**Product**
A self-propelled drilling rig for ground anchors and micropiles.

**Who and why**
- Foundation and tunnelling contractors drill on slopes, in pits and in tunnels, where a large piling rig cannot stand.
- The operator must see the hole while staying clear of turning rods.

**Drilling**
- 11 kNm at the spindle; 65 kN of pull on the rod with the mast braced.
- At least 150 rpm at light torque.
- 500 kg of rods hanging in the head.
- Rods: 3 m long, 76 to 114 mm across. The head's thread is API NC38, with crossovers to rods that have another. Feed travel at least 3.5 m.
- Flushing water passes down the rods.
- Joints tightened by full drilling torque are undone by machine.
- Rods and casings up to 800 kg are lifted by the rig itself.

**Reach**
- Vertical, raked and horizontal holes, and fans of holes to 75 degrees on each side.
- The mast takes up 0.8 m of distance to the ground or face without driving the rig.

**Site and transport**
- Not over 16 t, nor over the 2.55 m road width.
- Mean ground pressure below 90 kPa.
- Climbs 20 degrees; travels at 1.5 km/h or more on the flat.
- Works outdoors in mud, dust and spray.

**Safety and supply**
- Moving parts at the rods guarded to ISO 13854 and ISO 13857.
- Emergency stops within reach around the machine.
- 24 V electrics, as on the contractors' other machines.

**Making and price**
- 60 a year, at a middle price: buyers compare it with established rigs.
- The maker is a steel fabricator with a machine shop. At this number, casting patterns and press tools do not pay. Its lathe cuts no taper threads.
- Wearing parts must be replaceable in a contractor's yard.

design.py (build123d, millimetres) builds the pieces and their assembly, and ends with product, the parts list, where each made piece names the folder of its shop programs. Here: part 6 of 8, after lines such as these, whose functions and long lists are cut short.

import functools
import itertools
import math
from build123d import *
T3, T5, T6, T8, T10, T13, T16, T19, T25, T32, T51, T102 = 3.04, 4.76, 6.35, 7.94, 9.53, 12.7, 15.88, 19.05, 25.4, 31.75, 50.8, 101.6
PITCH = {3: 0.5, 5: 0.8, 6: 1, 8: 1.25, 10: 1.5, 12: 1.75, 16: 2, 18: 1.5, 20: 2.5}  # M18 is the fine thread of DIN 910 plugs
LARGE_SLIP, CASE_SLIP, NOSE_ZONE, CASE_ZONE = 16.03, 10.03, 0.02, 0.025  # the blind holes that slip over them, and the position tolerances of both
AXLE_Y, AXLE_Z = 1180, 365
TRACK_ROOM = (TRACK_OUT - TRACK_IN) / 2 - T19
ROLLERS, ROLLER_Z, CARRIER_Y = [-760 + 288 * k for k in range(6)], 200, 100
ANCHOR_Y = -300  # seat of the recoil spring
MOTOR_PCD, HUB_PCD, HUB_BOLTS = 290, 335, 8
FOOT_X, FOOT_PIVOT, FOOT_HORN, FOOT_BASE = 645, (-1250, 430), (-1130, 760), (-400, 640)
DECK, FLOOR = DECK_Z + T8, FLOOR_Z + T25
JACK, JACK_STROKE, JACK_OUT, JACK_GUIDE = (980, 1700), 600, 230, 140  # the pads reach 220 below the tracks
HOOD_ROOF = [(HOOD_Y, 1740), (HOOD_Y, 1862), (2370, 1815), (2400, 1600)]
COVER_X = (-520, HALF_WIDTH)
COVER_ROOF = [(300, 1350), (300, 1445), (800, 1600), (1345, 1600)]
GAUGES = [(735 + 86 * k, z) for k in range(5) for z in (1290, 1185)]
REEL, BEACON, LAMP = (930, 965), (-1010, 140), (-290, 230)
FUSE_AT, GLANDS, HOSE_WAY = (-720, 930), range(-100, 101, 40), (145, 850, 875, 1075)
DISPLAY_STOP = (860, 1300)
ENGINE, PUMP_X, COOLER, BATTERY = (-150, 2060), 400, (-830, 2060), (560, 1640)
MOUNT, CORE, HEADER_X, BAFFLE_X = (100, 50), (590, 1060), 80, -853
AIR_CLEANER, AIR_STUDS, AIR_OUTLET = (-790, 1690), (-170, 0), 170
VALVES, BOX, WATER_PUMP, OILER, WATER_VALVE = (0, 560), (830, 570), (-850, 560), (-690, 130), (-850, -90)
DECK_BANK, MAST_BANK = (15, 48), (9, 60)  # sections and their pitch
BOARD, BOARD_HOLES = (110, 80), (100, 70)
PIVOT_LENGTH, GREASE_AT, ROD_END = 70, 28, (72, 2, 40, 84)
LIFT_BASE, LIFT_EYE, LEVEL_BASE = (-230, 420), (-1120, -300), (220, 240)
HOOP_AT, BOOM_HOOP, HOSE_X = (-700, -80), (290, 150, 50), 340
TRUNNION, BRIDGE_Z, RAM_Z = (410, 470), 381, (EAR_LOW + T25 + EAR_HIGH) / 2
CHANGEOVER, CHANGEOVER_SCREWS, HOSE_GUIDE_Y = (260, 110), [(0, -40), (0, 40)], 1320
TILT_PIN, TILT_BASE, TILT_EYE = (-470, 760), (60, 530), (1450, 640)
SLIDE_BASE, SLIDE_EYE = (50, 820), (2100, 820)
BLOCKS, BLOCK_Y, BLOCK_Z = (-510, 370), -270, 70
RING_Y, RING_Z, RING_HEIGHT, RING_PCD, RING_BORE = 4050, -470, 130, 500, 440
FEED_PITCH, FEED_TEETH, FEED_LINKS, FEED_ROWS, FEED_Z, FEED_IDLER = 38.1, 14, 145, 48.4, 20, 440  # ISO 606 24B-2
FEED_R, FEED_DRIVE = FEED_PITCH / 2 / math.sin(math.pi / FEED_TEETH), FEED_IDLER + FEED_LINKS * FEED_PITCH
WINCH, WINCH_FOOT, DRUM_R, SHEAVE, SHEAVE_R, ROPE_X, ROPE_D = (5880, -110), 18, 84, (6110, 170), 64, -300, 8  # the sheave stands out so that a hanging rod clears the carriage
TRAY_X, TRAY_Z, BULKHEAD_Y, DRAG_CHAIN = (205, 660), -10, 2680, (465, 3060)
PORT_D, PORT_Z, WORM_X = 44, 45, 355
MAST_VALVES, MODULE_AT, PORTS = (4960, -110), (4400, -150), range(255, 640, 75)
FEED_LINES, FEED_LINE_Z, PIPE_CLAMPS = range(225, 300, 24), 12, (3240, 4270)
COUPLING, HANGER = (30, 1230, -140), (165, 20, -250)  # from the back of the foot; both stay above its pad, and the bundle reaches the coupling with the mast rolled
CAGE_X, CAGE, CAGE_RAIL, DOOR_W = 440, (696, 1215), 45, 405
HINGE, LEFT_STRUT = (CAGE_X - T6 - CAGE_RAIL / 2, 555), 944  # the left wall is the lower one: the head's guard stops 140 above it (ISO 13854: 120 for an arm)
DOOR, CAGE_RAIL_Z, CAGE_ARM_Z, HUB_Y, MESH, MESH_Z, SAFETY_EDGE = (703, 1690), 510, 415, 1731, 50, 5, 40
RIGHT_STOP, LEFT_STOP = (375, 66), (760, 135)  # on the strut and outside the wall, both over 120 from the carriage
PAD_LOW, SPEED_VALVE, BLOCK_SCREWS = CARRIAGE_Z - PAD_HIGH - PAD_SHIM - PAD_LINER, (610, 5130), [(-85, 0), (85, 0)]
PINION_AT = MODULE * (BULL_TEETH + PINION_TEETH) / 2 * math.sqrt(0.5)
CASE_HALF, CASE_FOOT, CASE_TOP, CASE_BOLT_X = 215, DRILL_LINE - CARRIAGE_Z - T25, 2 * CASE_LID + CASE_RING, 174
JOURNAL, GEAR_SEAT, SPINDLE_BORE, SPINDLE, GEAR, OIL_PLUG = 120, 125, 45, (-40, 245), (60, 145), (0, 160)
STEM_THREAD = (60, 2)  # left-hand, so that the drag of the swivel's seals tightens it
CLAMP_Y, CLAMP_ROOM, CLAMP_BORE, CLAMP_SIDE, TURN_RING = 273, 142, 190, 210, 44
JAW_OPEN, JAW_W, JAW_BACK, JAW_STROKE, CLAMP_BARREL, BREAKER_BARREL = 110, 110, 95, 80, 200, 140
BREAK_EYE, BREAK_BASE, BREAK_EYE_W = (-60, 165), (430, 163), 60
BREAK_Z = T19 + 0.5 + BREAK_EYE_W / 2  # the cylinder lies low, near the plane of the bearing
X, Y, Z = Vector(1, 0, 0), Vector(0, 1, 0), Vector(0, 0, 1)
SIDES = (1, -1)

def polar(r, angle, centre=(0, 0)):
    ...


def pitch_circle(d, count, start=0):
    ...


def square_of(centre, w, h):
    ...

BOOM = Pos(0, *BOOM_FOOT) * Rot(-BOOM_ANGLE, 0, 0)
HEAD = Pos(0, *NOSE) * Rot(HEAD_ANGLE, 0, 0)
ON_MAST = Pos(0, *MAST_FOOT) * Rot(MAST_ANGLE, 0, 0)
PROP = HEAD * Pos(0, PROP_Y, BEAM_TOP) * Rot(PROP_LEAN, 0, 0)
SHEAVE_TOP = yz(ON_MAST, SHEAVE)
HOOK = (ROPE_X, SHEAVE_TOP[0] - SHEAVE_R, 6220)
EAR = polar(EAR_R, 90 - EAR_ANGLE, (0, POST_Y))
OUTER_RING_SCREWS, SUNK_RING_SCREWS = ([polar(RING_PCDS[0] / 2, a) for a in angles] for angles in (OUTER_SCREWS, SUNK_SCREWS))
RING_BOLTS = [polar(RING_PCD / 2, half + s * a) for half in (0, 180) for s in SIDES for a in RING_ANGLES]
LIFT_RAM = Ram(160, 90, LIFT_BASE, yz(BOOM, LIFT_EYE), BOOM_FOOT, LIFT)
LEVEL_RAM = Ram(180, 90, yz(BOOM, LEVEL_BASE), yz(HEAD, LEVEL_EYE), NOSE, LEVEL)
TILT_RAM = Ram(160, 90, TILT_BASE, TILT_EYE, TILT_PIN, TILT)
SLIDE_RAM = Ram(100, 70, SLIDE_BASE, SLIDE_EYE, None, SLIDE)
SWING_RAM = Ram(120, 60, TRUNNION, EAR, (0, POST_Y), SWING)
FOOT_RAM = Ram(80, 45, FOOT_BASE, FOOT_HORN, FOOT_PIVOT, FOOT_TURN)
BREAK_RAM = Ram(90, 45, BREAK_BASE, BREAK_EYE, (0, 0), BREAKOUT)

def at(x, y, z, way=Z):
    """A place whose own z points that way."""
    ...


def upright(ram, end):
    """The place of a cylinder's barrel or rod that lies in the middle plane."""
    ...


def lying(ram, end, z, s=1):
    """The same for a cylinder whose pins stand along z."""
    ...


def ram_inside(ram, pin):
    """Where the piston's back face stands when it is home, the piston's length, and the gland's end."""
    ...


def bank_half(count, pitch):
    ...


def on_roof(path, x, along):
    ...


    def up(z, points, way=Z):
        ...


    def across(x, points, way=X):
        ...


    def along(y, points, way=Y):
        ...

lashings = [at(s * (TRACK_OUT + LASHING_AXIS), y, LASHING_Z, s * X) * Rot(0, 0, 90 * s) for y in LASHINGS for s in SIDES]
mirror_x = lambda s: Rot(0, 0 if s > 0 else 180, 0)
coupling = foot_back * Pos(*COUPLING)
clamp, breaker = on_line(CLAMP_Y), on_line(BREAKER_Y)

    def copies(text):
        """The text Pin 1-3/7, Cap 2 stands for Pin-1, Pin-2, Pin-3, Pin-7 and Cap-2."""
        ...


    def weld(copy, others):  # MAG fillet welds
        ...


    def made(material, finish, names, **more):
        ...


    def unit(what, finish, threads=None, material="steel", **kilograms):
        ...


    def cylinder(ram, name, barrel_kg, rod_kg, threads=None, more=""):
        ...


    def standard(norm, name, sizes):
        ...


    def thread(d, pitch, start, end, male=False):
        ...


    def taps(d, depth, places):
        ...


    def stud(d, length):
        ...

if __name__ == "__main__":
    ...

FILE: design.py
    def dowel_holes(d, points, z, zone=CASE_ZONE):
        return [{"at": [x, y, z], "d": d, "size": "H7", "position": zone, "ra": 0.8} for x, y in points]

    def point(frame, *xyz):
        return (frame * Pos(*xyz)).position

    def way_in(frame, *xyz):
        return point(frame, *xyz) - frame.position

    def joint(name, kind, on, moves, place, axis, span=None, **more):
        return {"name": name, "type": kind, "on": on, "moves": moves, "at": place, "axis": axis, **({"range": list(span)} if span else {}), **more}

    def drive(name, by, rated, peak, speed, brake=True):
        return {"joint": name, "by": copies(by), "rated": rated, "peak": peak, "speed": speed, "brake": brake}

    GREY, MID, TEAL, RED, LIGHT, BLACK = "#33363b paint", "#777c84 paint", "#12a5bd paint", "#e3202a paint", "#c4c7c9 paint", "#17181a paint"
    S355, ALUMINIUM, WORLD = "structural steel S355", "aluminium A380", Location()
    BOOM_ALONG, BOOM_OUT, BEAM_ALONG, BEAM_OUT = (way_in(frame, *way) for frame in (BOOM, HEAD) for way in (Y, Z))
    MAST_ALONG, MAST_OUT, PROP_OUT = way_in(ON_MAST, *Y), way_in(ON_MAST, *Z), way_in(PROP, *Z)
    ROD_END_THREAD = [thread(*ROD_END[:2], (0, -ROD_END[3], 0), (0, -ROD_END[2] - 2, 0), male=True)]
    CLAMP_RAM_THREAD = taps(16, 28, [at(0, 0, JAW_OPEN + JAW_BACK - CLAMP_SIDE - T25, -Z)])
    SENSED = " and built-in stroke sensor"
    HANDS = list(zip(("left", "right"), SIDES, (1, 2)))

    # Each pinned cylinder: name, sizes, the links at its two ends, its two pins and their direction
    linkages = [
        *[(f"{side} foot", FOOT_RAM, "carrier", f"{side} foot", *[Vector(s * FOOT_X, *end) for end in (FOOT_BASE, FOOT_HORN)], X) for side, s, _ in HANDS],
        ("lift", LIFT_RAM, "carrier", "boom", Vector(0, *LIFT_RAM.base), Vector(0, *LIFT_RAM.eye), X),
        ("levelling", LEVEL_RAM, "boom", "swing head", Vector(0, *LEVEL_RAM.base), Vector(0, *LEVEL_RAM.eye), X),
        *[(f"{side} swing", SWING_RAM, "swing head", "yoke", *[point(HEAD, s * x, y, RAM_Z) for x, y in (TRUNNION, EAR)], BEAM_OUT) for side, s, _ in HANDS],
        ("tilt", TILT_RAM, "yoke", "cradle", point(HEAD, 0, *TILT_BASE), point(HEAD, 0, *TILT_EYE), X),
        ("slide", SLIDE_RAM, "cradle", "beam", point(HEAD, 0, *SLIDE_BASE), point(HEAD, 0, *SLIDE_EYE), X),
        ("breakout", BREAK_RAM, "mast", "breaker", *[point(breaker, *end, BREAK_Z) for end in (BREAK_BASE, BREAK_EYE)], MAST_ALONG),
    ]

    def line(d, *runs, finish="black rubber"):
        """A hose or cable through runs of (body, frame, point, point, ...)."""
        stops = [(body, point(frame, *xyz)) for body, frame, *points in runs for xyz in points]
        legs = [b - a for (_, a), (_, b) in zip(stops, stops[1:])]
        return {"d": d, "finish": finish, "through": [[body, place, (come + go).normalized()] for (body, place), come, go in zip(stops, legs[:1] + legs, legs + legs[-1:])]}

    def on_deck(*points):
        return "carrier", WORLD, *points

    def on_mast(*points, s=1):
        return "mast", ON_MAST, *[(s * x, y, z) for x, y, z in points]

    def to_engine_bay(z):
        return [(247, 700, z), (247, 1330, z), (240, 1500, z)]

    def from_box(k, z):
        x = BOX[0] + GLANDS[k]
        return [(x, 600, DECK + 19) if k < 3 else (x, 545, DECK + (55 if k < 5 else 67)), (x, 520, DECK + (62 if k < 5 else 67)), (x, 488, DECK + 65), (x, 450, DECK + 66), (x, 395, DECK + 105), (x - 50, 385, z)]

    def coupled(x, z):
        return on_mast((x, COUPLING[1] + 70, z), (x, COUPLING[1] + 190, z))

    def down_the_mast(k):
        """From the k-th section of the mast's valve bank to the back of its foot."""
        port, u, v = MAST_VALVES[0] + MAST_BANK[1] * (k - 4), -23 * (k // 3), -23 * (k % 3)
        run = (-345, 4500, -170), (-290, 4150, -170), (-290, 3620, -170), (-275, 3200, -165), (-157, 2600, -45), (-148, 1700, -45), (-172, 1300, -115), (-175, 1050, -135)
        return on_mast((-316, port, -145), (-385 + u, port - 50, -155 + v), *[(x + u, y, z + v) for x, y, z in run])

    def tie(cables, k, d, finish):
        """A band round the bundle at its k-th point."""
        body, middle, way = cables[0]["through"][k]
        plane = Plane(middle, X - way * way.X, way)
        hoses = [(plane.to_local_coords(cable["through"][k][1]), (cable["d"] + d) / 2) for cable in cables]
        band = [max((Vector(p.X, p.Y) + out * r for p, r in hoses), key=out.dot) for out in (Vector(polar(1, a)) for a in range(0, 361, 30))]
        return line(d, (body, plane.location, *band), finish=finish)

    def spiral_wrap(cables, first, last, pitch):
        """Plastic strip wound round the bundle between two of its points."""
        spans = [cable["through"][first:last + 1] for cable in cables]
        hoses = [Edge.make_spline([place for _, place, _ in span], [way for *_, way in span]) for span in spans]
        steps, band = 8 * round(hoses[0].length / pitch), []
        for k in range(8, steps + 1):
            way = hoses[0] % (k / steps)
            out = way_in(Plane((0, 0, 0), X - way * way.X, way).location, *polar(1, 45 * k))
            band.append(max((hose @ (k / steps) + out * (cable["d"] / 2 + 3) for hose, cable in zip(hoses, cables)), key=out.dot))
        return line(8, (spans[0][0][0], WORLD, *band), finish="black plastic")

    def through_port(x):
        return [(x, BULKHEAD_Y + y, TRAY_Z + PORT_Z) for y in (-160, -50, 50, 130)]

    def slack_loop(s, u, v):
        """It hangs beside the boom's foot, and is drawn up through the hoop as boom and swing head come level."""
        return on_deck((s * (HOSE_X + u), 190 + v, 900), *[(s * (HOSE_X + u), *polar(190 + v, a, (-40, 610))) for a in (-15, -90, -170)])

    def up_the_boom(s, u, v):
        block = BLOCKS[s > 0] + s * u / 1.2, BLOCK_Y - v
        return [("boom", BOOM, *[(s * (HOSE_X + u), HOOP_AT[0] + y, HOOP_AT[1] - z - v) for y, z in ((330, 40), (0, 0))]), ("swing head", HEAD, (*block, -160), (*block, BLOCK_Z + T13 / 2))]

    def round_the_yoke(u, v):
        return [("swing head", HEAD, (-450 + u, -365, 101 + v), (-430 + u, -600, 101 + v), (-385 + u, -860 - 0.7 * v, 200 + 0.7 * v)),
                ("yoke", HEAD, (-350 + u, -1000 - v, 480), (-310 + u, -830 - 0.6 * v, 780 + 0.8 * v)), ("cradle", HEAD, (-295 + u, -430, 860 + v))]

    BANK_END, PORT, BLOCK_FACE, VALVE_Y = bank_half(*DECK_BANK), DECK + 175, BLOCK_Y - 95, ram_inside(SWING_RAM, 0)[0] + 60
    yoke_loop = [line(36, *round_the_yoke(16, -16), ("cradle", HEAD, (-285, -50, 760), (-260, 170, 600)), ("tilt barrel", HEAD, (-132, 264, 546))),
        line(36, *round_the_yoke(-22, -12), ("cradle", HEAD, (-330, 0, 830), (-270, 205, 820)), ("slide barrel", HEAD, (-99, 255, 820))),
        *[line(32, *round_the_yoke(u, 20), ("cradle", HEAD, (-285, 300, 800 + 2 * u), (-280, 1000, 790 + 2 * u), (-310 + u, 1400, 670 + u), (-345 + u, 1560 - u, 800)),
            ("beam", HEAD, (-300 + u, 1330, 1020), (-290 + u, 1180, 1180), (-330 + u, 1240, 1330)), ("beam", ON_MAST, (-355 + u, 3630, -407))) for u in (-17, 17)]]
    bundle = [line(d, ("swing head", HEAD, (BLOCKS[1] + 0.8 * u, BLOCK_FACE, 101), (335 + u, -700, 130), (305 + u, -1100, 10)),
        on_deck((295 + u, -1570 - v, 820), (255 + u, -2060 - 0.5 * v, 230 + v), (195 + u, -2780, 115 + v), (140 + u, -3370 + 0.5 * v, 330 + v)),
        on_mast((130 + u, -465 + v, -740), (160 + u, -290 + 0.5 * v, -470), (HANGER[0] + u, HANGER[1], -395), (80 + 0.8 * u, 380, -300)),
        ("mast", coupling, (0.6 * u - 10, -T10, 0))) for d, u, v in ((104, 10, 10), (60, -68, -20), (46, 74, -25))]
    cables = [
        # Power pack: suction, pressure, return, cooler, fuel, air and gauge lines
        line(110, on_deck((800, 1412, 963), (800, 1960, 963))),
        line(38, on_deck((540, 1960, 965), (500, 1780, 965), (290, 1520, 965), (247, 1300, 965), (247, 630, 965))),
        line(32, on_deck((BANK_END, 560, 940), (480, 560, 1000), (510, 590, 1280), (570, 720, 1455), (630, 925, 1461))),
        line(32, on_deck((-830, 1765, 1020), (-760, 1630, 1020), (-580, 1590, 1020), (130, 1590, 1020), (340, 1530, 1018), (400, 1420, 1018), (400, 1357, 1018))),
        line(32, on_deck((900, 2118, 950), (880, 2270, 940), (700, 2390, 920), (-500, 2425, 880), (-690, 2415, 880), (-810, 2355, 880))),
        line(12, on_deck((-135, 925, 1461), (-80, 850, 1461), (170, 900, 1450), (247, 1100, 1300), (247, 1330, 1060), (190, 1510, 925), (-60, 1700, 900), (-150, 1845, 900))),
        line(60, on_deck((-620, 1540, 1690), (-590, 1760, 1740), (-480, 1990, 1690), (-420, 2065, 1495))),
        line(45, on_deck((-770, 2200, 1630), (-680, 2200, 1625), (-560, 2190, 1545), (-520, 2170, 1412))),  # coolant, out and back
        line(45, on_deck((-770, 2240, 800), (-700, 2235, 815), (-610, 2205, 885), (-550, 2200, 900))),
        line(55, on_deck((-115, 1800, 1385), (-230, 1720, 1390), (-450, 1675, 1440), (-640, 1770, 1590), (-770, 1830, 1620))),  # charge air, out and back
        line(55, on_deck((-770, 2300, 1540), (-660, 2305, 1520), (-420, 2310, 1380), (-260, 2275, 1305), (-200, 2200, 1290))),
        *[line(5, on_deck((x, 320, z), (x - 10, 370, z), (x - 70, 400, z - 20), (520, 470, z - 170), (BANK_END, 500 + 2 * k, 975))) for k, (x, z) in enumerate(GAUGES)],
        # Flushing pump: its motor, and water to the valves and on to the swing head
        line(25, on_deck((-BANK_END, 550, 950), (-455, 500, 1010), (-410, 330, 1200), (-520, 220, 1400), (-760, 300, 1560), (-900, 560, 1560), (-940, 650, 1495))),
        line(26, on_deck((-850, 275, 1173), (-840, 120, 1160), (-800, -40, 1080), (-797, -70, 940)), finish="#22408f rubber"),
        line(36, on_deck((-620, -90, 923), (-510, -50, 915), (-450, 90, 800), (-420, 120, 560), (-410, -40, 410), (-405, -230, 580)), *up_the_boom(-1, 55, 0)),
        line(30, ("swing head", HEAD, (BLOCKS[0] + 105, BLOCK_Y - 55, 101), (-300, -380, 112), (-190, -500, 130), (0, -550, 150), (180, -520, 175), (290, -410, 195), (BLOCKS[1] - 45, BLOCK_Y - 60, 146))),
        # Tracks, feet and jacks
        *[line(25, on_deck((-30 + 30 * s, 490, 965), (-30 + 30 * s, 330, 945), (-30 + 30 * s, 200, 810), (30 * s, 280, 660), (80 * s, 700, 650), (260 * s, 930, 630), (390 * s, 1130, 440), (534 * s, 1180, 365))) for s in SIDES],
        *[line(16, on_deck((-30 + 5 * s, 490, 965), (-30 + 8 * s, 300, 920), (-15 + 20 * s, 180, 740), (50 * s, 50, 680), (130 * s, -170, 720), (135 * s, -440, 730), (300 * s, -580, 690)),
            (f"{side} foot barrel", WORLD, (551 * s, -583, 670))) for side, s, _ in HANDS],
        line(16, on_deck((240, 630, 875), *to_engine_bay(880), (330, 1590, 980), (750, 1640, 1080), (930, 1700, 1100))),
        line(16, on_deck((288, 630, 875), *to_engine_bay(900)[1:], (120, 1620, 1000), (-700, 1660, 1090), (-930, 1700, 1100))),
        # Boom
        # The lift and levelling hoses go round their pivots on the side where they slacken as the boom comes down
        line(20, on_deck((-90, 490, 965), (-90, 320, 930), (-80, 190, 750), (-75, 60, 650), (-105, -60, 520), (-112, -130, 370)),
            ("lift barrel", upright(LIFT_RAM, LIFT_BASE), (-115, -105, 15), (-118, -20, 105), (-116, 130, 110), (-112, 205, 30))),
        line(20, on_deck((-144, 525, PORT), (-165, 460, 1110), (-245, 260, 1050), (-265, -90, 950)), ("boom", BOOM, (-265, -40, -90), (-262, -100, 40), (-250, -70, 260), (-215, -20, 385)),
            ("levelling barrel", upright(LEVEL_RAM, LEVEL_RAM.base), (-140, 215, -140), (-122, 205, -30))),
        *[line(30, on_deck((s * x, y, PORT), (s * (x + 15), y - 60, 1150 - v), (s * (x + 80), 290 + v, 1140 - v)), slack_loop(s, u, v), *up_the_boom(s, u, v))
            for s in SIDES for x, u in ((192, -20), (240, 20)) for y, v in ((525, 20), (595, -20))],
        # Swing, tilt, slide and roll
        *[line(20, ("swing head", HEAD, (BLOCKS[s > 0], BLOCK_Y + 95, 110), (s * 300, 20, 115), (s * 230, 140, 110), (s * 225, CHANGEOVER[0] - 60, 110))) for s in SIDES],
        *[line(20, ("swing head", HEAD, (s * 225, CHANGEOVER[0] + 60, 110), (s * 232, 400, 112), (s * 300, 580, 125)),
            (f"{side} swing barrel", HEAD * lying(SWING_RAM, TRUNNION, RAM_Z, s) * mirror_x(s), (s * 230, VALVE_Y + 190, 10), (s * 220, VALVE_Y + 50, 25),
                (s * 130, VALVE_Y, 80), (s * 30, VALVE_Y, 92))) for side, s, _ in HANDS],
        *yoke_loop, spiral_wrap(yoke_loop, 0, 2, 45), spiral_wrap(yoke_loop, 3, 4, 45),
        line(20, ("beam", ON_MAST, (-WORM_X, 3630, -395), (-300, 3535, -440), (-160, 3560, -500), (160, 3560, -500), (300, 3535, -440), (WORM_X, 3630, -395))),
        # The wrapped bundle to the mast's foot
        *bundle, spiral_wrap(bundle, 3, 6, 70), *[tie(bundle, k, 8, "black plastic") for k in range(2, 7)], tie(bundle, 8, 16, "#cdbf9c plastic"),
        line(16, on_mast((HANGER[0] - 130, HANGER[1] - T10, -400), (130, -150, -345), (245, -315, -435)), finish="#cdbf9c plastic"),  # its strap
        # Up the mast and through the drag chain to the head
        *[line(32, coupled(x0, -295), on_mast((x0 + 90, 1650, -200), (x - 110, 2000, -90), *through_port(x), (x, 3100, 38), (x, 3400, 38)),
            ("carriage", ON_MAST, (x, 5000, 38), (x + 10, 5330, 38), (x + 95, 5460, 125), (x + 140, 5370, 205), (x + 145, SPEED_VALVE[1] + 95, 178))) for x0, x in ((20, 405), (55, 480))],
        line(32, coupled(90, -295), on_mast((190, 1650, -200), (445, 2000, -90), *through_port(555), (555, 3100, 38), (555, 3400, 38)),
            ("carriage", ON_MAST, (555, 5000, 38), (570, 5400, 38), (570, 5530, 125), (480, 5520, 200), (330, 5520, 225), (140, 5500, 330), (20, 5330, 378), (0, 5133, 383))),
        *[line(28, ("carriage", ON_MAST, (SPEED_VALVE[0] - 105, y, 178), (400, y + 5, 190), (turn_x, 5230, 200), (turn_x - 60, top - 30, 215), (x + 50, top, 236), (x, 5290, 236), (x, 5153, 236)))
            for x, y, turn_x, top in ((PINION_AT, 5100, 295, 5385), (-PINION_AT, 5145, 335, 5430))],
        # Feed motor, and the mast's valve bank with the winch
        *[line(18, coupled(35 + 20 * k, -255), on_mast((105 + 20 * k, 1650, -160), (200 + 20 * k, 2000, -40), *through_port(x),
            *[(FEED_LINES[k], y, FEED_LINE_Z) for y in (3000, 3150, 5100, 5450)], (470 + 24 * k, 5750, 15), (490 + 24 * k, FEED_DRIVE - 60, FEED_Z)))
            for k, x in enumerate((246, 264, 321, 339))],
        line(30, coupled(-15, -295), on_mast((-75, 1650, -195), (-140, 1950, -130), (-150, 2700, -165), (-230, 3200, -200), (-250, 3620, -200), (-270, 4400, -110), (-225, 4680, -110))),
        *[line(20, on_mast((-316, 5200, z), (-410, 5300, z - 20), (-560, 5600, z - 110), (x, 5730, -205), (x, 5840, -197))) for x, z in ((-640, -75), (-690, -145))],
        # Clamps, breakout and doors
        line(16, down_the_mast(2), on_mast((-190, 700, -185), (-255, 450, -150), (-290, 365, 50), (-310, 363, 295))),
        line(16, on_mast((-255, 450, -150), (-140, 420, -170), (160, 330, -165), (330, 235, 0), (360, 235, 230), (360, 313, 316))),  # from a tee in the other
        line(16, down_the_mast(1), on_mast((-185, 760, -160), (-245, 540, -130), (-290, 482, 0), (-315, 485, 200)), ("breaker", ON_MAST, (-312, 532, 322))),
        line(16, on_mast((-245, 540, -130), (-140, 500, -165), (130, 490, -185), (300, 560, -230), (370, 635, -85), (335, 665, 70), (270, 665, 200)), ("breaker", ON_MAST, (312, 642, 322))),
        line(16, down_the_mast(4), on_mast((-130, 900, -170), (130, 850, -165), (245, 720, -110), (255, 630, 20)), ("breakout barrel", ON_MAST, (255, 622, 170))),
        line(22, down_the_mast(0), on_mast((-110, 930, -145), (150, 890, -150), (330, 700, -120), (470, 655, 60), (495, 665, 360), (465, 790, 470), (458, 1300, 470), (460, 1640, 470), (495, 1750, 510), (449, 1806, 545))),
        line(22, down_the_mast(3), on_mast((270, 700, -135), (410, 655, 0), (500, 735, 135), (520, 845, 245), (480, 880, 297), (400, 880, 301),
            (350, 920, 345), (355, 1060, 425), (375, 1300, 465), (375, 1640, 465), (345, 1760, 510), (375, 1806, 545), s=-1)),
        # Batteries, isolator, starter and alternator
        line(12, on_deck((525, 1585, 870), (515, 1585, 925), (560, 1585, 975), (605, 1585, 925), (595, 1585, 870))),
        line(14, on_deck((785, 1585, 870), (750, 1640, 915), (480, 1760, 905), (330, 1850, 905))),
        line(14, on_deck((335, 1585, 870), (280, 1580, 925), (-780, 1600, 930), (-880, 1575, 930), (-910, 1525, 930)), finish="red plastic"),
        line(14, on_deck((-910, 1525, 930), (-870, 1610, 950), (-100, 1680, 945), (80, 1756, 945)), finish="red plastic"),
        line(10, on_deck((-460, 1745, 1165), (-400, 1690, 1120), (-50, 1720, 990), (60, 1756, 955)), finish="red plastic"),
        # Control box: supply and its fuse, stop button, lights, valves, display and reel, the engine's bus and the mast's
        line(12, on_deck(*from_box(0, 1000), (330, 560, 1065), *to_engine_bay(1040), (120, 1560, 1030), (-500, 1545, 960), (FUSE_AT[0] + 35, 1525, 930))),
        line(12, on_deck((FUSE_AT[0] - 35, 1525, 930), (-820, 1560, 920), (-880, 1562, 925), (-910, 1525, 930))),
        line(8, on_deck(*from_box(1, 1010), (330, 560, 1050), *to_engine_bay(1025), (120, 1550, 1060), (-800, 1570, 1340), (-895, 1570, 1390), (-910, 1529, 1400))),
        line(8, on_deck(*from_box(1, 1060), (800, 480, 1160), (1010, 660, 1150), (1035, 810, 1270), (COVER_X[1] - 24, *DISPLAY_STOP))),
        line(8, coupled(55, -240), on_mast((80, 1460, -190), (150, 1420, -165), (205, 1250, -170), (220, 900, -190), (300, 800, -30), (360, 765, 115), (CAGE_X - 24, *LEFT_STOP))),
        line(8, coupled(5, -240), on_mast((45, 1465, -205), (150, 1420, -200), (240, 1200, -185), (300, 1070, -100), (360, 1100, 30), (RIGHT_STOP[0], CAGE[1] + T13 / 2 - 24, RIGHT_STOP[1]), s=-1)),
        line(8, on_deck(*from_box(2, 1020), (330, 560, 1035), *to_engine_bay(1010), (120, 1570, 1050), (-950, 1640, 1600)), ("carrier", on_roof(HOOD_ROOF, *BEACON), (0, 0, -90), (0, 0, -22))),
        line(8, on_deck(*from_box(2, 1030), (300, 450, 1330), (-200, 500, 1400)), ("carrier", on_roof(COVER_ROOF, *LAMP), (0, 0, -70), (0, 0, -20))),
        line(14, on_deck(*from_box(3, 990), (450, 400, 950), (290, 400, 915), (240, 440, 913))),
        line(8, on_deck(*from_box(5, 1040), (930, 560, 1200), (1077, 620, 1250))),
        line(8, on_deck(*from_box(5, 0)[:4], (REEL[0], 375, REEL[1] - 5), (REEL[0], 328, REEL[1]))),
        line(10, on_deck((240, 680, 913), (247, 800, 990), *to_engine_bay(995)[1:], (150, 1700, 1150), (100, 1920, 1200))),
        line(12, on_deck(*from_box(4, 1050), (560, 370, 1130), (420, 250, 1080)), slack_loop(1, 50, 0), *up_the_boom(1, 50, 0)),

        line(10, coupled(-5, -255), on_mast((-25, 1650, -165), (-50, 1950, -137), (-100, 2700, -150), (-190, 3200, -140), (-185, 3620, -150), (-190, 4312, -200))),
        line(10, on_mast((-190, 4488, -150), (-185, 4590, -100), (-180, 4680, -60))),
        # The roll encoder's lead passes through the middle of the ring, so that the roll only twists it
        line(8, on_mast((-190, 4312, -215), (-190, 4200, -215), (-135, RING_Y + 60, -210), (-55, RING_Y + 10, -205), (0, RING_Y, -265), (0, RING_Y, -320)),
            ("beam", ON_MAST, (0, RING_Y, -500), (0, RING_Y, -560), (0, RING_Y + 70, -622), (0, RING_Y + 190, -624), (-10, RING_Y + 270, -612),
            (-90, RING_Y + 370, -560), (-270, RING_Y + 400, -450), (-345, RING_Y + 340, -412), (-WORM_X, RING_Y + 265, -407))),
        line(8, on_mast((-190, 4488, -220), (-150, 4620, -250), (60, 4800, -190), (185, 5100, -30), (190, 5550, -15), (560, 5780, -60), (660, FEED_DRIVE - 40, FEED_Z), (614, FEED_DRIVE, FEED_Z))),
        line(8, on_mast((-190, 4312, -230), (-190, 3620, -175), (-170, 3150, -170), (300, 2500, -130), (590, 2450, -40), *through_port(630)[1:], (582, 3100, 38), (582, 3400, 38)),
            ("carriage", ON_MAST, (582, 5000, 38), (585, 5330, 40), (680, 5460, 140), (650, 5360, 245), (SPEED_VALVE[0], SPEED_VALVE[1] + 95, 225))),
        line(8, ("carriage", ON_MAST, (SPEED_VALVE[0] - 22, SPEED_VALVE[1] + 70, 225), (470, 5170, 222), (330, 5130, 240), (179, 5110, 300))),
        # Winch rope
        {"d": ROPE_D, "finish": "steel", "through": [
            *[["mast", point(ON_MAST, ROPE_X, *polar(r, a, centre)), way_in(ON_MAST, 0, *polar(1, a + 90))] for centre, r, a in ((WINCH, DRUM_R, -36), *[(SHEAVE, SHEAVE_R, a) for a in (-36, 9, 54, 99)])],
            ["mast", (*HOOK[:2], SHEAVE_TOP[1]), -Z], ["hook", HOOK, -Z]]},
    ]

    product = {
        "name": "Tracked anchor and micropile drilling rig",
        "yearly": 60,
        "pieces": {
            **made(S355, GREY, "Cross beam, Frame cheek, Pivot ring, Eye boss, Frame web, Front tie, Foot tongue, Tongue stub, Track inner plate, Spring anchor, Track outer plate, Idler guide, Track top, "
                "Outrigger, Rear beam, Left deck, Right deck, Engine floor, Rest post, Rest collar, Rest fork, Rest saddle, Tensioner hatch, "
                "Foot tube, Foot arm, Foot sole, Foot end, Foot cleat, Foot gusset, Foot strap, Jack pad, Battery frame, Battery bar, Tank shell, Tank end, Tank base, "
                "Drive cheek, Drive housing, Tank baffle, Tank boss, Manhole ring, Manhole cover, Cooler baffle, Baffle return, Yoke top, Trunnion bearing, Hose guide, Foot rib, Clamp wing, "
                "Roller rail, Tongue cheek, Tongue boss, Head web, Head prow, Seat doubler, "
                "Oil tank back, Suction spigot, Return spigot, Filter flange, Small nut plate, Large nut plate, Take up lug, Feed stop, Jaw guide, "
                "Hood roof, Hood side, Hood front, Hood back, Rear door, Belt hatch, Hose sill, Hood sill, Boom hoop, Boom web, Boom side, Pivot boss, Boom bulkhead, "
                "Post housing, Head floor, Head cheek, Left block bracket, Right block bracket, Head deck, Head spine, Head bridge, "
                "Lower ear plate, King post, Yoke drum, Upper ear plate, Yoke web, Yoke cheek, Post cap, Cradle floor, Cradle side, Cradle strip, Cradle rib, "
                "Beam flange, Beam tube, Beam end, Beam lug, Prop side, Prop web, Prop top, Hose guard, Pedestal side, Pedestal web, Ring plate, "
                "Mast tube, Foot side, Foot back, Foot face, Foot plate, Clamp riser, Breakout lug, Saddle rib, Saddle web, Lifting arm, Lifting plate, Lifting flange, "
                "Crown left, Crown right, Crown cap, Sheave arm, Sheave cheek, Winch guard, Crown hoop, Guard bar, Valve plate, Carriage plate, Chain anchor, Pad keeper, "
                "Clamp base, Clamp bottom, Clamp top, Clamp side, Clamp gate, Breaker bottom, Breaker top"),
            **made(S355, TEAL, "Cover roof, Cover right side, Cover left side, Cover post, Cover sill, Service door, Tank hatch, Hatch ring, Hood vent, Hood door"),
            **made(S355, RED, "Horn strap, Cage flange, Cage bracket, Cage strut, Left cage side, Cage side, Cage rail, Door stile, Door shaft, Door rail, Door post, Door panel"),
            **made(S355, BLACK, "Gauge panel, Tray arm, Tray"),
            **made(S355, LIGHT, "Bulkhead"),
            **made(S355, MID, "Hose bracket, Hose hanger, Head guard, Guard end, Seal cover, Lower cover, Case ring, Upper cover"),
            **made(S355, "bright steel", "Mast rail"),
            **made(S355, "zinc steel", "Pivot cap, Eye cap, Fork cap, Hinge cap, Idler spacer, Eye spacer, Pad sleeve, Rest sleeve, Sheave"),
            **made("wear steel 450 HB", GREY, "Sprocket"),
            **made("alloy steel 42CrMo4", "bright steel", "Pivot pin, Long eye pin, Short eye pin, Idler pin, Foot pin"),
            **made("steel DC01", "bright steel", "Shim"),
            **made("steel DC01", "zinc steel", "Liner shim, Guide shim, Pad shim, Sheave spacer"),
            **made("alloy steel 42CrMo4", "zinc steel", "Fork pin, Horn pin, Sheave pin, Ear pin, Breakout pin"),
            **made("alloy steel 42CrMo4", "blackened steel", "Jaw"),
            **made("alloy steel 42CrMo4", "bright steel", "Spindle", threads=[thread(*STEM_THREAD, (0, 0, SPINDLE[1]), (0, 0, SPINDLE[1] - 40))]),
            **made("alloy steel 42CrMo4", MID, "Drive flange, Rod adapter"),
            **made("alloy steel 42CrMo4", "bright steel", "Bull gear, Pinion"),
            **made("phosphor bronze", "bronze", "Pivot bush, Post bush, Beam guide, Guide liner"),
            **made("PA6", "#e0b020 plastic", "Slide pad, Pad liner"),
            **made("PA6", "black plastic", "Prop pad"),
            **made("oak", "oak", "Foot pad"),
            **made("FR4", "green", "Stop board"),
            # Bolts are class 10.9 and cap screws 12.9, all set with thread locker
            **standard("ISO4017", "Bolt", "M8x12 M8x16 M8x20 M8x25 M10x25 M10x30 M10x40 M10x45 M10x60 M10x70 M10x80 M10x230 M12x20 M12x25 M12x30 M12x35 M12x40 M12x45 M16x35 M16x40 M16x45 M16x50 M16x80 M16x90 M16x110 M16x160 M20x45 M20x50 M20x60 M20x150"),
            **standard("ISO4762", "Screw", "M3x8 M5x12 M6x12 M8x20 M8x40 M12x35 M12x40 M12x70 M16x45 M16x100 M16x160"),
            **standard("ISO4032", "Nut", "M8 M12 M16 M20"),
            "Lock nut": {"bought": "ISO7040 M10", "finish": "zinc steel"},
            "Washer": {"bought": "ISO7089 M10", "finish": "zinc steel"},
            "Dowel": {"bought": "ISO2338 10x30"},
            **unit("hardened dowel pin ISO 8734 12 x 30", "bright steel", Dowel_12x30=0.026), **unit("hardened dowel pin ISO 8734 16 x 40", "bright steel", Dowel_16x40=0.063),
            "O ring": {"bought": "O-ring 46 x 3", "finish": "black rubber", "material": "rubber NBR", "grams": 1.4},
            "Manhole gasket": {"bought": "flat gasket 200 x 280 x 2, eight holes", "finish": "black rubber", "material": "rubber NBR", "grams": 75},
            **unit("dust cap for a hose union", "#2f7fd0 plastic", material="LDPE", Dust_cap=0.012),
            **unit("ribbed push-in plug for a 60 mm hole", "#e3202a plastic", material="LDPE", Track_plug=0.02),
            **unit("weld-on lashing ring 10 t, hinged, with friction brake spring", RED, Lashing_eye=1.25, Lashing_block=0.55),
            **unit("weld-on clamp for four 18 mm lines", "zinc steel", Pipe_clamp=0.5),
            **unit("weld-on tool joint 4 3/4 inch, API NC38 pin, gauged and phosphated", "steel", Tool_joint=11.8),
            **unit("oil sight glass M18 x 1.5", "brass", {"Sight_glass": stud(18, 12)}, "brass CW617N", Sight_glass=0.04),
            **unit("gearbox breather M18 x 1.5 with filter and splash cap", "brass", {"Breather": stud(18, 12)}, "brass CW617N", Breather=0.12),
            **unit("butterfly valve DN 100 with clamp socket", BLACK, material=ALUMINIUM, Suction_valve=2),
            **unit("bonded engine mount 100 x 50, M16, 4 kN", "black rubber", {"Engine_mount": stud(16, 22) + taps(16, 25, [at(0, 0, MOUNT[1])])}, Engine_mount=1.1),
            **unit("wrapped bronze bush 70 x 75 x 50 with grease pockets", "bronze", material="phosphor bronze", Trunnion_bush=0.24),
            **unit("hardened steel bush 90 x 100 x 80 with grease grooves, 150 MPa", "bright steel", Foot_bush=0.92),
            **unit("self-lubricating bush 50 x 58 x 25, hard bronze with graphite plugs, 150 MPa", "bronze", material="phosphor bronze", Base_bush=0.14),
            **unit("4/2 changeover valve, 315 bar, solenoid 24 V 1 A", GREY, Changeover_valve=4),
            **unit("sealed double-row ball bearing 4210", "bright steel", Sheave_bearing_outer=0.3, Sheave_bearing_inner=0.28),
            "Edge trim": {"bought": "rubber edge trim, U-section for 3 mm sheet, with adhesive lining, 1.2 m", "finish": "black rubber", "material": "rubber EPDM", "grams": 75},
            "Grommet": {"bought": "rubber grommet 38 x 44, for 6 mm plate", "finish": "black rubber", "material": "rubber EPDM", "grams": 12},
            **unit("parallel key DIN 6885 A 32 x 18 x 80", "bright steel", Key=0.33),
            **unit("grease nipple DIN 71412 A M8", "zinc steel", {"Grease_nipple": stud(8, 8)}, Grease_nipple=0.006),
            **unit("screw plug DIN 910 M18 x 1.5 with copper ring", "zinc steel", {"Oil_plug": stud(18, 18)}, Oil_plug=0.06),
            **unit("track chain, 42 links, with 400 mm rubber-padded shoes", "#2b2b2c paint", Track=720),
            **unit("track idler with yoke, recoil spring and grease tensioner", GREY, {"Idler_yoke": taps(16, 30, along(ANCHOR_Y + AXLE_Y, [(-88, 0), (88, 0)]))}, Idler_yoke=70, Idler=75),
            **unit("sealed track roller 150, with bolt-on end collars", GREY, Track_roller=15, Roller_shaft=8),
            **unit("sealed carrier roller 76", GREY, Carrier_roller=3, Carrier_bracket=4),
            **unit("hydraulic travel drive, piston motor with brake and 45:1 planetary hub, 18 kNm", GREY, {"Travel_motor": taps(16, 30, up(0, pitch_circle(MOTOR_PCD, HUB_BOLTS, 22.5), -Z)),
                "Travel_hub": taps(16, 30, up(TRACK_ROOM - T25 / 2, pitch_circle(HUB_PCD, HUB_BOLTS)))}, Travel_motor=75, Travel_hub=80),
            **cylinder(FOOT_RAM, "Foot", 17, 10, more=" and bushed eye"), **cylinder(SWING_RAM, "Swing", 47, 30, more=", trunnions and stroke sensor"), **cylinder(SLIDE_RAM, "Slide", 54, 40, more=SENSED), **cylinder(BREAK_RAM, "Breakout", 11, 8),
            **cylinder(LIFT_RAM, "Lift", 70, 46, ROD_END_THREAD, SENSED), **cylinder(LEVEL_RAM, "Levelling", 91, 64, ROD_END_THREAD, SENSED), **cylinder(TILT_RAM, "Tilt", 121, 68, ROD_END_THREAD, SENSED),
            **unit("cross-tube rod eye 70, with greased bushes, M72 x 2", GREY, {"Rod_eye": [ROD_END_THREAD[0] | {"male": False}]}, Rod_eye=20),
            **unit("hydraulic jack cylinder 85/70 x 600, 280 bar, with stop tube and check valve", GREY, {"Jack_rod": taps(20, 35, [at(0, 0, -JACK_OUT, -Z)])}, Jack_barrel=19, Jack_rod=31),
            **unit("hydraulic clamp cylinder 110/60 x 80, long guide, 280 bar, with check valve", GREY, {"Clamp_ram": CLAMP_RAM_THREAD}, Clamp_barrel=16, Clamp_ram=6),
            **unit("hydraulic clamp cylinder 110/60 x 80, 280 bar, with check valve", GREY, {"Breaker_ram": CLAMP_RAM_THREAD}, Breaker_barrel=9.5, Breaker_ram=4.5),
            **unit("diesel engine 115 kW at 2200 rpm, with exhaust treatment, starter and 24 V 80 A alternator", GREY,
                {"Engine": taps(12, 25, across(PUMP_X - ENGINE[0], [(y, 330 + z) for y, z in pitch_circle(400, 4, 45)]))}, Engine=620),
            **unit("pump stack, two load-sensing piston pumps 75 cc and a gear pump, 280 bar", BLACK, Pump_stack=105),
            **unit("water, charge air and oil cooler 110 kW, with header tank", BLACK, material=ALUMINIUM, Cooler=95),
            **unit("dry air cleaner with cyclone", "black plastic", {"Air_cleaner": [thread(12, PITCH[12], (x, 0, 0), (x, 20, 0), male=True) for x in AIR_STUDS]}, "PA6-GF30", Air_cleaner=6),
            **unit("sealed CAN input and output module with two-axis inclinometer, 24 V 2 A", GREY, material=ALUMINIUM, Mast_module=2),
            **unit("lead-acid starter battery 12 V 75 Ah, JIS D26", "black plastic", material="PP", Battery=19),
            **unit("sealed fuse holder with 20 A bolt-down fuse", "black plastic", {"Fuse_holder": stud(12, 18)}, "PA6-GF30", Fuse_holder=0.1),
            **unit("tank-top filter with filler, breather and gasket", BLACK, material=ALUMINIUM, Tank_filter=6),
            **unit("load-sensing valve bank, nine sections, 24 V CAN, with dump valve", GREY, Valve_bank=75),
            **unit("load-sensing valve bank, fifteen sections, 24 V CAN, with dump valve", GREY, Deck_valve_bank=105),
            **unit("steel enclosure 300 x 170 x 104 with six cable glands, IP66", LIGHT, {"Control_box": taps(3, 11, up(16, square_of((-72, 0), *BOARD_HOLES))) + taps(5, 11, up(16, [(65, -50), (65, 50)])) + taps(5, 16, up(100, square_of((0, 0), 280, 150)))}, Control_box=4.5),
            "Control lid": {"bought": "clear enclosure lid 300 x 170 with gasket", "finish": "clear", "material": "PC", "grams": 250},
            "Door pane": {"bought": "polycarbonate safety glazing 917 x 350 x 4, hard-coated", "finish": "clear", "material": "PC", "grams": 1540},
            **unit("pressure-sensitive safety edge ISO 13856-2, 26 x 40 x 385, self-adhesive, with break contacts 24 V", "#e3202a rubber", material="rubber EPDM", Safety_edge=0.2),
            **unit("series/parallel valve for two motors, 350 l/min, 315 bar, pilot solenoid 24 V 1 A", "zinc steel", Speed_valve=15),
            **unit("mobile controller with radio receiver, 24 V 3 A, CAN", "aluminium", material=ALUMINIUM, Controller=0.8),
            **unit("triplex flushing pump 170 l/min 50 bar with hydraulic motor", "#a9aca6 paint", Flushing_pump=165),
            **unit("line oiler 8 l", "#a9aca6 paint", Line_oiler=22),
            **unit("flushing manifold with two ball valves 1 1/2 inch", "brass", material="brass CW617N", Water_valve=11),
            **unit("pressure gauge 80, 0 to 400 bar", "#dfe2e4 paint", {"Gauge": stud(12, 20)}, Gauge=0.4),
            **unit("spring cable reel 340 for the wired remote control", LIGHT, {"Cable_reel": stud(20, 28)}, Cable_reel=14),
            **unit("work lamp 24 V 30 W, LED", "black plastic", {"Work_lamp": stud(12, 20)}, ALUMINIUM, Work_lamp=0.7),
            **unit("colour display with keys, 24 V 12 W, CAN", "black plastic", {"Display": taps(6, 12, across(0, square_of((0, 0), 275, 150)))}, ALUMINIUM, Display=1.4),
            **unit("amber beacon 24 V 10 W", "#f08a14 plastic", {"Beacon": stud(12, 22)}, "PC", Beacon=0.5),
            **unit("emergency stop button, two break contacts 24 V 6 A", "#e3202a plastic", {"Stop_button": stud(12, 24)}, "PA6-GF30", Stop_button=0.25),
            **unit("battery isolator 24 V 250 A", "#e3202a plastic", {"Isolator": stud(12, 20)}, "PA6-GF30", Isolator=0.4),
            **unit("hydraulic manifold block, nine ports with 24 degree cones", "zinc steel", Hose_block=14),
            **unit("multi-way hose coupling with 12-pin plug", GREY, {"Hose_coupling": taps(12, 25, along(0, [(-105, 0), (105, 0)], -Y))}, Hose_coupling=6),
            **unit("twin-worm slew drive 21 inch, 90:1, with two orbital motors and encoder, 48 kNm", GREY, {"Slew_housing": taps(20, 36, up(0, RING_BOLTS, -Z)), "Slew_ring": taps(20, 36, up(RING_HEIGHT, RING_BOLTS))}, Slew_housing=160, Slew_ring=58),
            **unit("roller chain ISO 606 24B-2, high-strength, 350 kN, 301 links with two cottered end links", "blackened steel", Feed_chain=158),
            **unit("duplex idler sprocket 24B-2, 14 teeth, on sealed roller bearings 80", "blackened steel", Feed_idler=8, Idler_bearing_ring=3),
            **unit("duplex sprocket 24B-2, 14 teeth, splined 65", "blackened steel", Feed_sprocket=11.5),
            **unit("hydraulic feed gear motor, 25:1 planetary, with brake and depth encoder, 8.5 kNm", GREY, Feed_gearbox=68, Feed_shaft=9.8),
            **unit("piloted flange unit with spherical roller bearing 55, greased and sealed", GREY, Feed_bearing_housing=6.8, Feed_bearing_ring=1.4),
            **unit("steel drag chain 300 x 85", BLACK, Drag_chain=45),
            **unit("winch 10 kN with hydraulic motor, planetary gear, brake and 9 m of 8 mm rope", GREY, Winch_frame=66, Winch_drum=14),
            **unit("swivel hook 1 t with overhaul weight", GREY, Hook=3),
            **unit("taper roller bearing 32024 X", "bright steel", Main_cup=1.1, Main_cone=2.2),
            **unit("spherical roller bearing 22208 E", "bright steel", Pinion_bearing_outer=0.25, Pinion_bearing_inner=0.28),
            "Lip seal": {"bought": "radial shaft seal 120 x 150 x 12", "finish": "black rubber", "material": "rubber NBR", "grams": 110},
            **unit("hydraulic orbital motor 630 cc, 2.6 kNm at 280 bar, with splined shaft, pilot O-ring and speed pickup", MID, Head_motor=32, Head_motor_shaft=4),
            **unit("flushing swivel 1 1/2 inch, 100 bar, stem M60 x 2 left-hand with O-ring", LIGHT, {"Swivel_stem": [thread(*STEM_THREAD, (0, 0, SPINDLE[1] - CASE_TOP), (0, 0, SPINDLE[1] - CASE_TOP - 36), male=True)]}, Swivel_housing=13, Swivel_stem=3),
            **unit("four-point slewing bearing 190 x 350 x 44, 25.4 mm balls, static rating 850 kN", GREY, {"Turn_ring_outer": taps(12, TURN_RING - 3, up(0, OUTER_RING_SCREWS + SUNK_RING_SCREWS, -Z))}, Turn_ring_outer=10, Turn_ring_inner=8.5),
            **unit("hydraulic rotary actuator 100 degrees, relieved at 60 Nm, with check valve and safety switch", RED, {"Door_actuator": taps(10, 16, up(CAGE_RAIL_Z - HINGE[1], [(0, 55), (0, 95)], -Z)),
                "Door_hub": taps(8, 9, [at(0, 16, -11)])}, Door_actuator=2.8, Door_hub=0.6),
        },
        "bodies": {
            "carrier": copies("Frame web 1"),
            "left idler": copies("Idler 1"),
            "right idler": copies("Idler 2"),
            **{f"roller {k}": copies(f"Track roller {k}") for k in range(1, 2 * len(ROLLERS) + 1)},
            **{f"{side} carrier roller": copies(f"Carrier roller {k}") for side, _, k in HANDS},
            **{f"lashing ring {k}": copies(f"Lashing eye {k}") for k in range(1, len(lashings) + 2)},
            "left sprocket": copies("Travel hub 1, Sprocket 1, Bolt M16x50 1-8"),
            "right sprocket": copies("Travel hub 2, Sprocket 2, Bolt M16x50 9-16"),
            "left foot": copies("Foot tube 1, Foot arm 1-2, Foot sole 1, Foot end 1-2, Foot cleat 1-2, Foot gusset 1, Foot strap 1-2, Horn strap 1, Foot pin 1, Bolt M10x30 1-3, "
                "Grease nipple 1, Horn pin 1, Fork cap 3, Bolt M12x25 7"),
            "right foot": copies("Foot tube 2, Foot arm 3-4, Foot sole 2, Foot end 3-4, Foot cleat 3-4, Foot gusset 2, Foot strap 3-4, Horn strap 2, Foot pin 2, Bolt M10x30 4-6, "
                "Grease nipple 2, Horn pin 2, Fork cap 4, Bolt M12x25 8"),
            "left foot barrel": copies("Foot barrel 1, Fork pin 1, Fork cap 1, Bolt M12x25 5"),
            "right foot barrel": copies("Foot barrel 2, Fork pin 2, Fork cap 2, Bolt M12x25 6"),
            "left foot rod": copies("Foot rod 1"),
            "right foot rod": copies("Foot rod 2"),
            "left jack": copies("Jack rod 1, Jack pad 1, Bolt M20x50 1"),
            "right jack": copies("Jack rod 2, Jack pad 2, Bolt M20x50 2"),
            "boom": copies("Boom web 1-2, Boom side 1-2, Pivot boss 1-4, Eye boss 3-6, Boom bulkhead 1-2, Pivot bush 1-4, Grease nipple 3-6, Short eye pin 1-2, Eye cap 3-6, "
                "Bolt M16x40 9-12/17-20, Dowel 12x30 5-6/9-10, Boom hoop 1-2"),
            "lift barrel": copies("Lift barrel 1"),
            "lift rod": copies("Lift rod 1, Rod eye 1"),
            "swing head": copies("Post housing 1, Head floor 1, Head cheek 1-2, Pivot ring 3-4, Left block bracket 1, Right block bracket 1, Head deck 1, Head spine 1-2, Eye boss 7-8, "
                "Head bridge 1, Post bush 1-2, Grease nipple 7, Hose block 1-2, Bolt M10x60 1-4, Pivot pin 2, Pivot cap 3-4, Bolt M16x40 13-16/21-24, Dowel 12x30 7-8/11-12, Short eye pin 3, Eye cap 7-8, "
                "Trunnion bearing 1-4, Trunnion bush 1-4, Bolt M12x45 1-20, Changeover valve 1-2, Bolt M10x70 1-4, Dust cap 1-6, Head web 1, Head prow 1, Seat doubler 1-4"),
            "yoke": copies("Lower ear plate 1, King post 1, Yoke drum 1, Upper ear plate 1, Yoke web 1-2, Yoke top 1, Yoke cheek 1-2, Pivot ring 5-6, Eye boss 9-10, Post cap 1, Bolt M20x50 3-8, "
                "Ear pin 1-2, Bolt M10x30 27-32, Long eye pin 2, Eye cap 9-10, Bolt M16x40 25-32, Dowel 12x30 13-16, Pivot pin 3, Pivot cap 5-6"),
            "levelling barrel": copies("Levelling barrel 1"),
            "levelling rod": copies("Levelling rod 1, Rod eye 2"),
            "left swing barrel": copies("Swing barrel 1"),
            "right swing barrel": copies("Swing barrel 2"),
            "left swing rod": copies("Swing rod 1"),
            "right swing rod": copies("Swing rod 2"),
            "tilt barrel": copies("Tilt barrel 1"),
            "tilt rod": copies("Tilt rod 1, Rod eye 3"),
            "cradle": copies("Cradle floor 1, Cradle side 1-2, Pivot boss 5-6, Eye boss 11-14, Cradle strip 1-2, Cradle rib 1-8, Pivot bush 5-6, Grease nipple 8-15, Short eye pin 4-5, "
                "Eye cap 11-14, Bolt M16x40 33-40, Dowel 12x30 17-20, Hose guide 1, Liner shim 1-6, Guide liner 1-6, Guide shim 1-6, Beam guide 1-6, Bolt M16x80 1-36"),
            "slide barrel": copies("Slide barrel 1"),
            "slide rod": copies("Slide rod 1"),
            "beam": copies("Beam flange 1, Beam tube 1, Beam end 1-2, Beam lug 1-2, Prop side 1-2, Prop web 1-2, Prop top 1, Hose guard 1, Pedestal side 1-2, Pedestal web 1-2, "
                "Ring plate 1, Prop pad 1, Washer 1-2, Bolt M10x45 1-2, Fork pin 3, Fork cap 5, Bolt M12x25 9, Slew housing 1, Bolt M20x60 1-16"),
            "mast": copies("Slew ring 1, Mast tube 1, Mast rail 1-2, Foot side 1-2, Take up lug 1-2, Feed stop 1-4, Foot back 1, Foot face 1, Foot plate 1, Hose bracket 1, Clamp riser 1-2, "
                "Breakout lug 1-2, Saddle rib 1-2, Saddle web 1-2, Ring plate 2, Lifting arm 1, Lifting plate 1, Lifting flange 1, Lashing block 5, Valve plate 1, Crown left 1, "
                "Crown right 1, Crown cap 1, Sheave arm 1, Sheave cheek 1-2, Winch guard 1, Crown hoop 1, Guard bar 1-2, Tray arm 1-3, Tray 1, Small nut plate 29-32, Bulkhead 1, Idler spacer 1-2, "
                "Idler pin 1, Nut M20 2-3, Bolt M20x150 1-2, Feed bearing housing 1, Bolt M12x30 1-8, Feed gearbox 1, Feed chain 1, Foot pad 1, "
                "Bolt M12x40 1-4, Hose coupling 1, Grommet 1-6, Drag chain 1, Bolt M8x25 1-4, Winch frame 1, Bolt M16x35 1-19, Mast module 1, Bolt M8x16 39-40, Sheave pin 1, Fork pin 4, "
                "Fork cap 6-7, Bolt M12x25 10-17, Valve bank 1, Bolt M10x25 17-20, Clamp base 1, Clamp bottom 1, Clamp top 1, Jaw guide 1-4, Clamp side 1-2, Turn ring outer 1, "
                "Screw M12x40 9-27, Clamp barrel 1-2, Screw M16x45 1-8, Clamp gate 1, Bolt M10x30 33-36, Bolt M20x45 1-6, Cage flange 1-2, Cage bracket 1-2, Cage strut 1-2, "
                "Left cage side 1, Cage side 1, Cage rail 1-2, Door actuator 1-2, Bolt M10x40 1-4, Bolt M20x60 17-32, Foot rib 1-2, Hose hanger 1, Pipe clamp 1-2, Idler bearing ring 1, "
                "Sheave bearing inner 1, Sheave spacer 1-2, Bolt M10x80 1, Lock nut 1, Clamp wing 1, Stop button 3-4, Nut M12 19-20"),
            "feed idler": copies("Feed idler 1"),
            "feed sprocket": copies("Feed bearing ring 1, Feed sprocket 1, Feed shaft 1"),
            "winch drum": copies("Winch drum 1"),
            "sheave": copies("Sheave 1, Sheave bearing outer 1"),
            "carriage": copies("Slide pad 1-4, Pad shim 1-4, Pad liner 1-4, Pad sleeve 1-12, Lower cover 1, Main cup 1-2, Pinion bearing outer 1-2, Dowel 1-4, Case ring 1, Screw M12x70 1-16, Shim 1, Upper cover 1, "
                "Lip seal 1-2, Oil plug 3-4, Head motor 1-2, Screw M12x35 1-10, Swivel housing 1, Carriage plate 1, Chain anchor 1, Head guard 1, Bolt M16x50 17-22, "
                "Guard end 1, Speed valve 1, Bolt M10x70 5-6, Pad keeper 1-4, Bolt M16x110 1-12, Sight glass 2, Breather 1, Seal cover 1, Screw M8x20 1-8"),
            "spindle": copies("Main cone 1-2, Spindle 1, Key 1-4, Bull gear 1, Swivel stem 1, Drive flange 1, Screw M16x160 1-5, Dowel 16x40 1-9, O ring 1-2, Rod adapter 1, Tool joint 1, Screw M12x40 1-8"),
            "right pinion": copies("Pinion bearing inner 1, Pinion 1, Head motor shaft 1"),
            "left pinion": copies("Pinion bearing inner 2, Pinion 2, Head motor shaft 2"),
            "breakout barrel": copies("Breakout barrel 1"),
            "breakout rod": copies("Breakout rod 1"),
            "breaker": copies("Turn ring inner 1, Breaker bottom 1, Jaw guide 5-8, Clamp side 3-4, Breaker top 1, Screw M12x35 11-31, Breaker barrel 1-2, Screw M16x45 9-16, Clamp gate 2, "
                "Bolt M10x30 37-43, Breakout pin 1, Eye spacer 1"),
            "left jaw": copies("Clamp ram 1, Jaw 1, Screw M16x100 1"),
            "right jaw": copies("Clamp ram 2, Jaw 2, Screw M16x100 2"),
            "left breaker jaw": copies("Breaker ram 1, Jaw 3, Screw M16x100 3"),
            "right breaker jaw": copies("Breaker ram 2, Jaw 4, Screw M16x100 4"),
            "left door": copies("Door stile 1, Door shaft 1, Door rail 1-2, Door post 1, Door panel 1, Door hub 1, Screw M8x40 1, Door pane 1, Safety edge 1, Hinge cap 1, Bolt M12x20 1"),
            "right door": copies("Door stile 2, Door shaft 2, Door rail 3-4, Door post 2, Door panel 2, Door hub 2, Screw M8x40 2, Door pane 2, Safety edge 2, Hinge cap 2, Bolt M12x20 2"),
            "hook": copies("Hook 1"),
        },
        "joins": [
            # Main frame
            *weld("Frame cheek-1", "Frame web 1"), *weld("Frame cheek-2", "Frame web 1"), *weld("Pivot ring-1", "Frame cheek 1"), *weld("Pivot ring-2", "Frame cheek 2"),
            *weld("Eye boss-1", "Frame cheek 1"), *weld("Eye boss-2", "Frame cheek 2"), *weld("Cross beam-1", "Frame cheek 1-2"), *weld("Cross beam-2", "Frame cheek 1-2"),
            *weld("Front tie-1", "Frame cheek 1-2"), *weld("Foot tongue-1", "Front tie 1"), *weld("Foot tongue-2", "Front tie 1"), *weld("Tongue stub-1", "Tongue cheek 1"),
            *weld("Tongue stub-2", "Tongue cheek 4"), *weld("Track inner plate-1", "Cross beam 1-2, Front tie 1, Tongue stub 1"),
            *weld("Track inner plate-2", "Cross beam 1-2, Front tie 1, Tongue stub 2"), *weld("Spring anchor-1", "Track inner plate 1"), *weld("Spring anchor-2", "Track inner plate 2"),
            *weld("Track outer plate-1", "Spring anchor 1"), *weld("Track outer plate-2", "Spring anchor 2"), *weld("Idler guide-1", "Track outer plate 1"),
            *weld("Idler guide-2", "Track outer plate 1"), *weld("Idler guide-3", "Track inner plate 1"), *weld("Idler guide-4", "Track inner plate 1"),
            *weld("Idler guide-5", "Track inner plate 2"), *weld("Idler guide-6", "Track inner plate 2"), *weld("Idler guide-7", "Track outer plate 2"),
            *weld("Idler guide-8", "Track outer plate 2"), *weld("Track top-1", "Track inner plate 1, Spring anchor 1, Track outer plate 1"),
            *weld("Track top-2", "Track inner plate 2, Spring anchor 2, Track outer plate 2"), *weld("Lashing block-1", "Track outer plate 1"), *weld("Lashing block-2", "Track outer plate 2"),
            *weld("Lashing block-3", "Track outer plate 1"), *weld("Lashing block-4", "Track outer plate 2"), *weld("Outrigger-1", "Frame cheek 1-2"), *weld("Outrigger-2", "Frame cheek 1-2"),
            *weld("Rear beam-1", "Frame cheek 1-2"), *weld("Rear beam-2", "Frame cheek 1-2"), *weld("Rear beam-3", "Frame cheek 1-2"), *weld("Left deck-1", "Frame cheek 1, Outrigger 1-2"),
            *weld("Right deck-1", "Frame cheek 2, Outrigger 1-2, Left deck 1"), *weld("Large nut plate-1", "Left deck 1"), *weld("Large nut plate-2", "Left deck 1"),
            *weld("Large nut plate-3", "Right deck 1"), *weld("Large nut plate-4", "Right deck 1"), *weld("Large nut plate-5", "Right deck 1"), *weld("Large nut plate-6", "Right deck 1"),
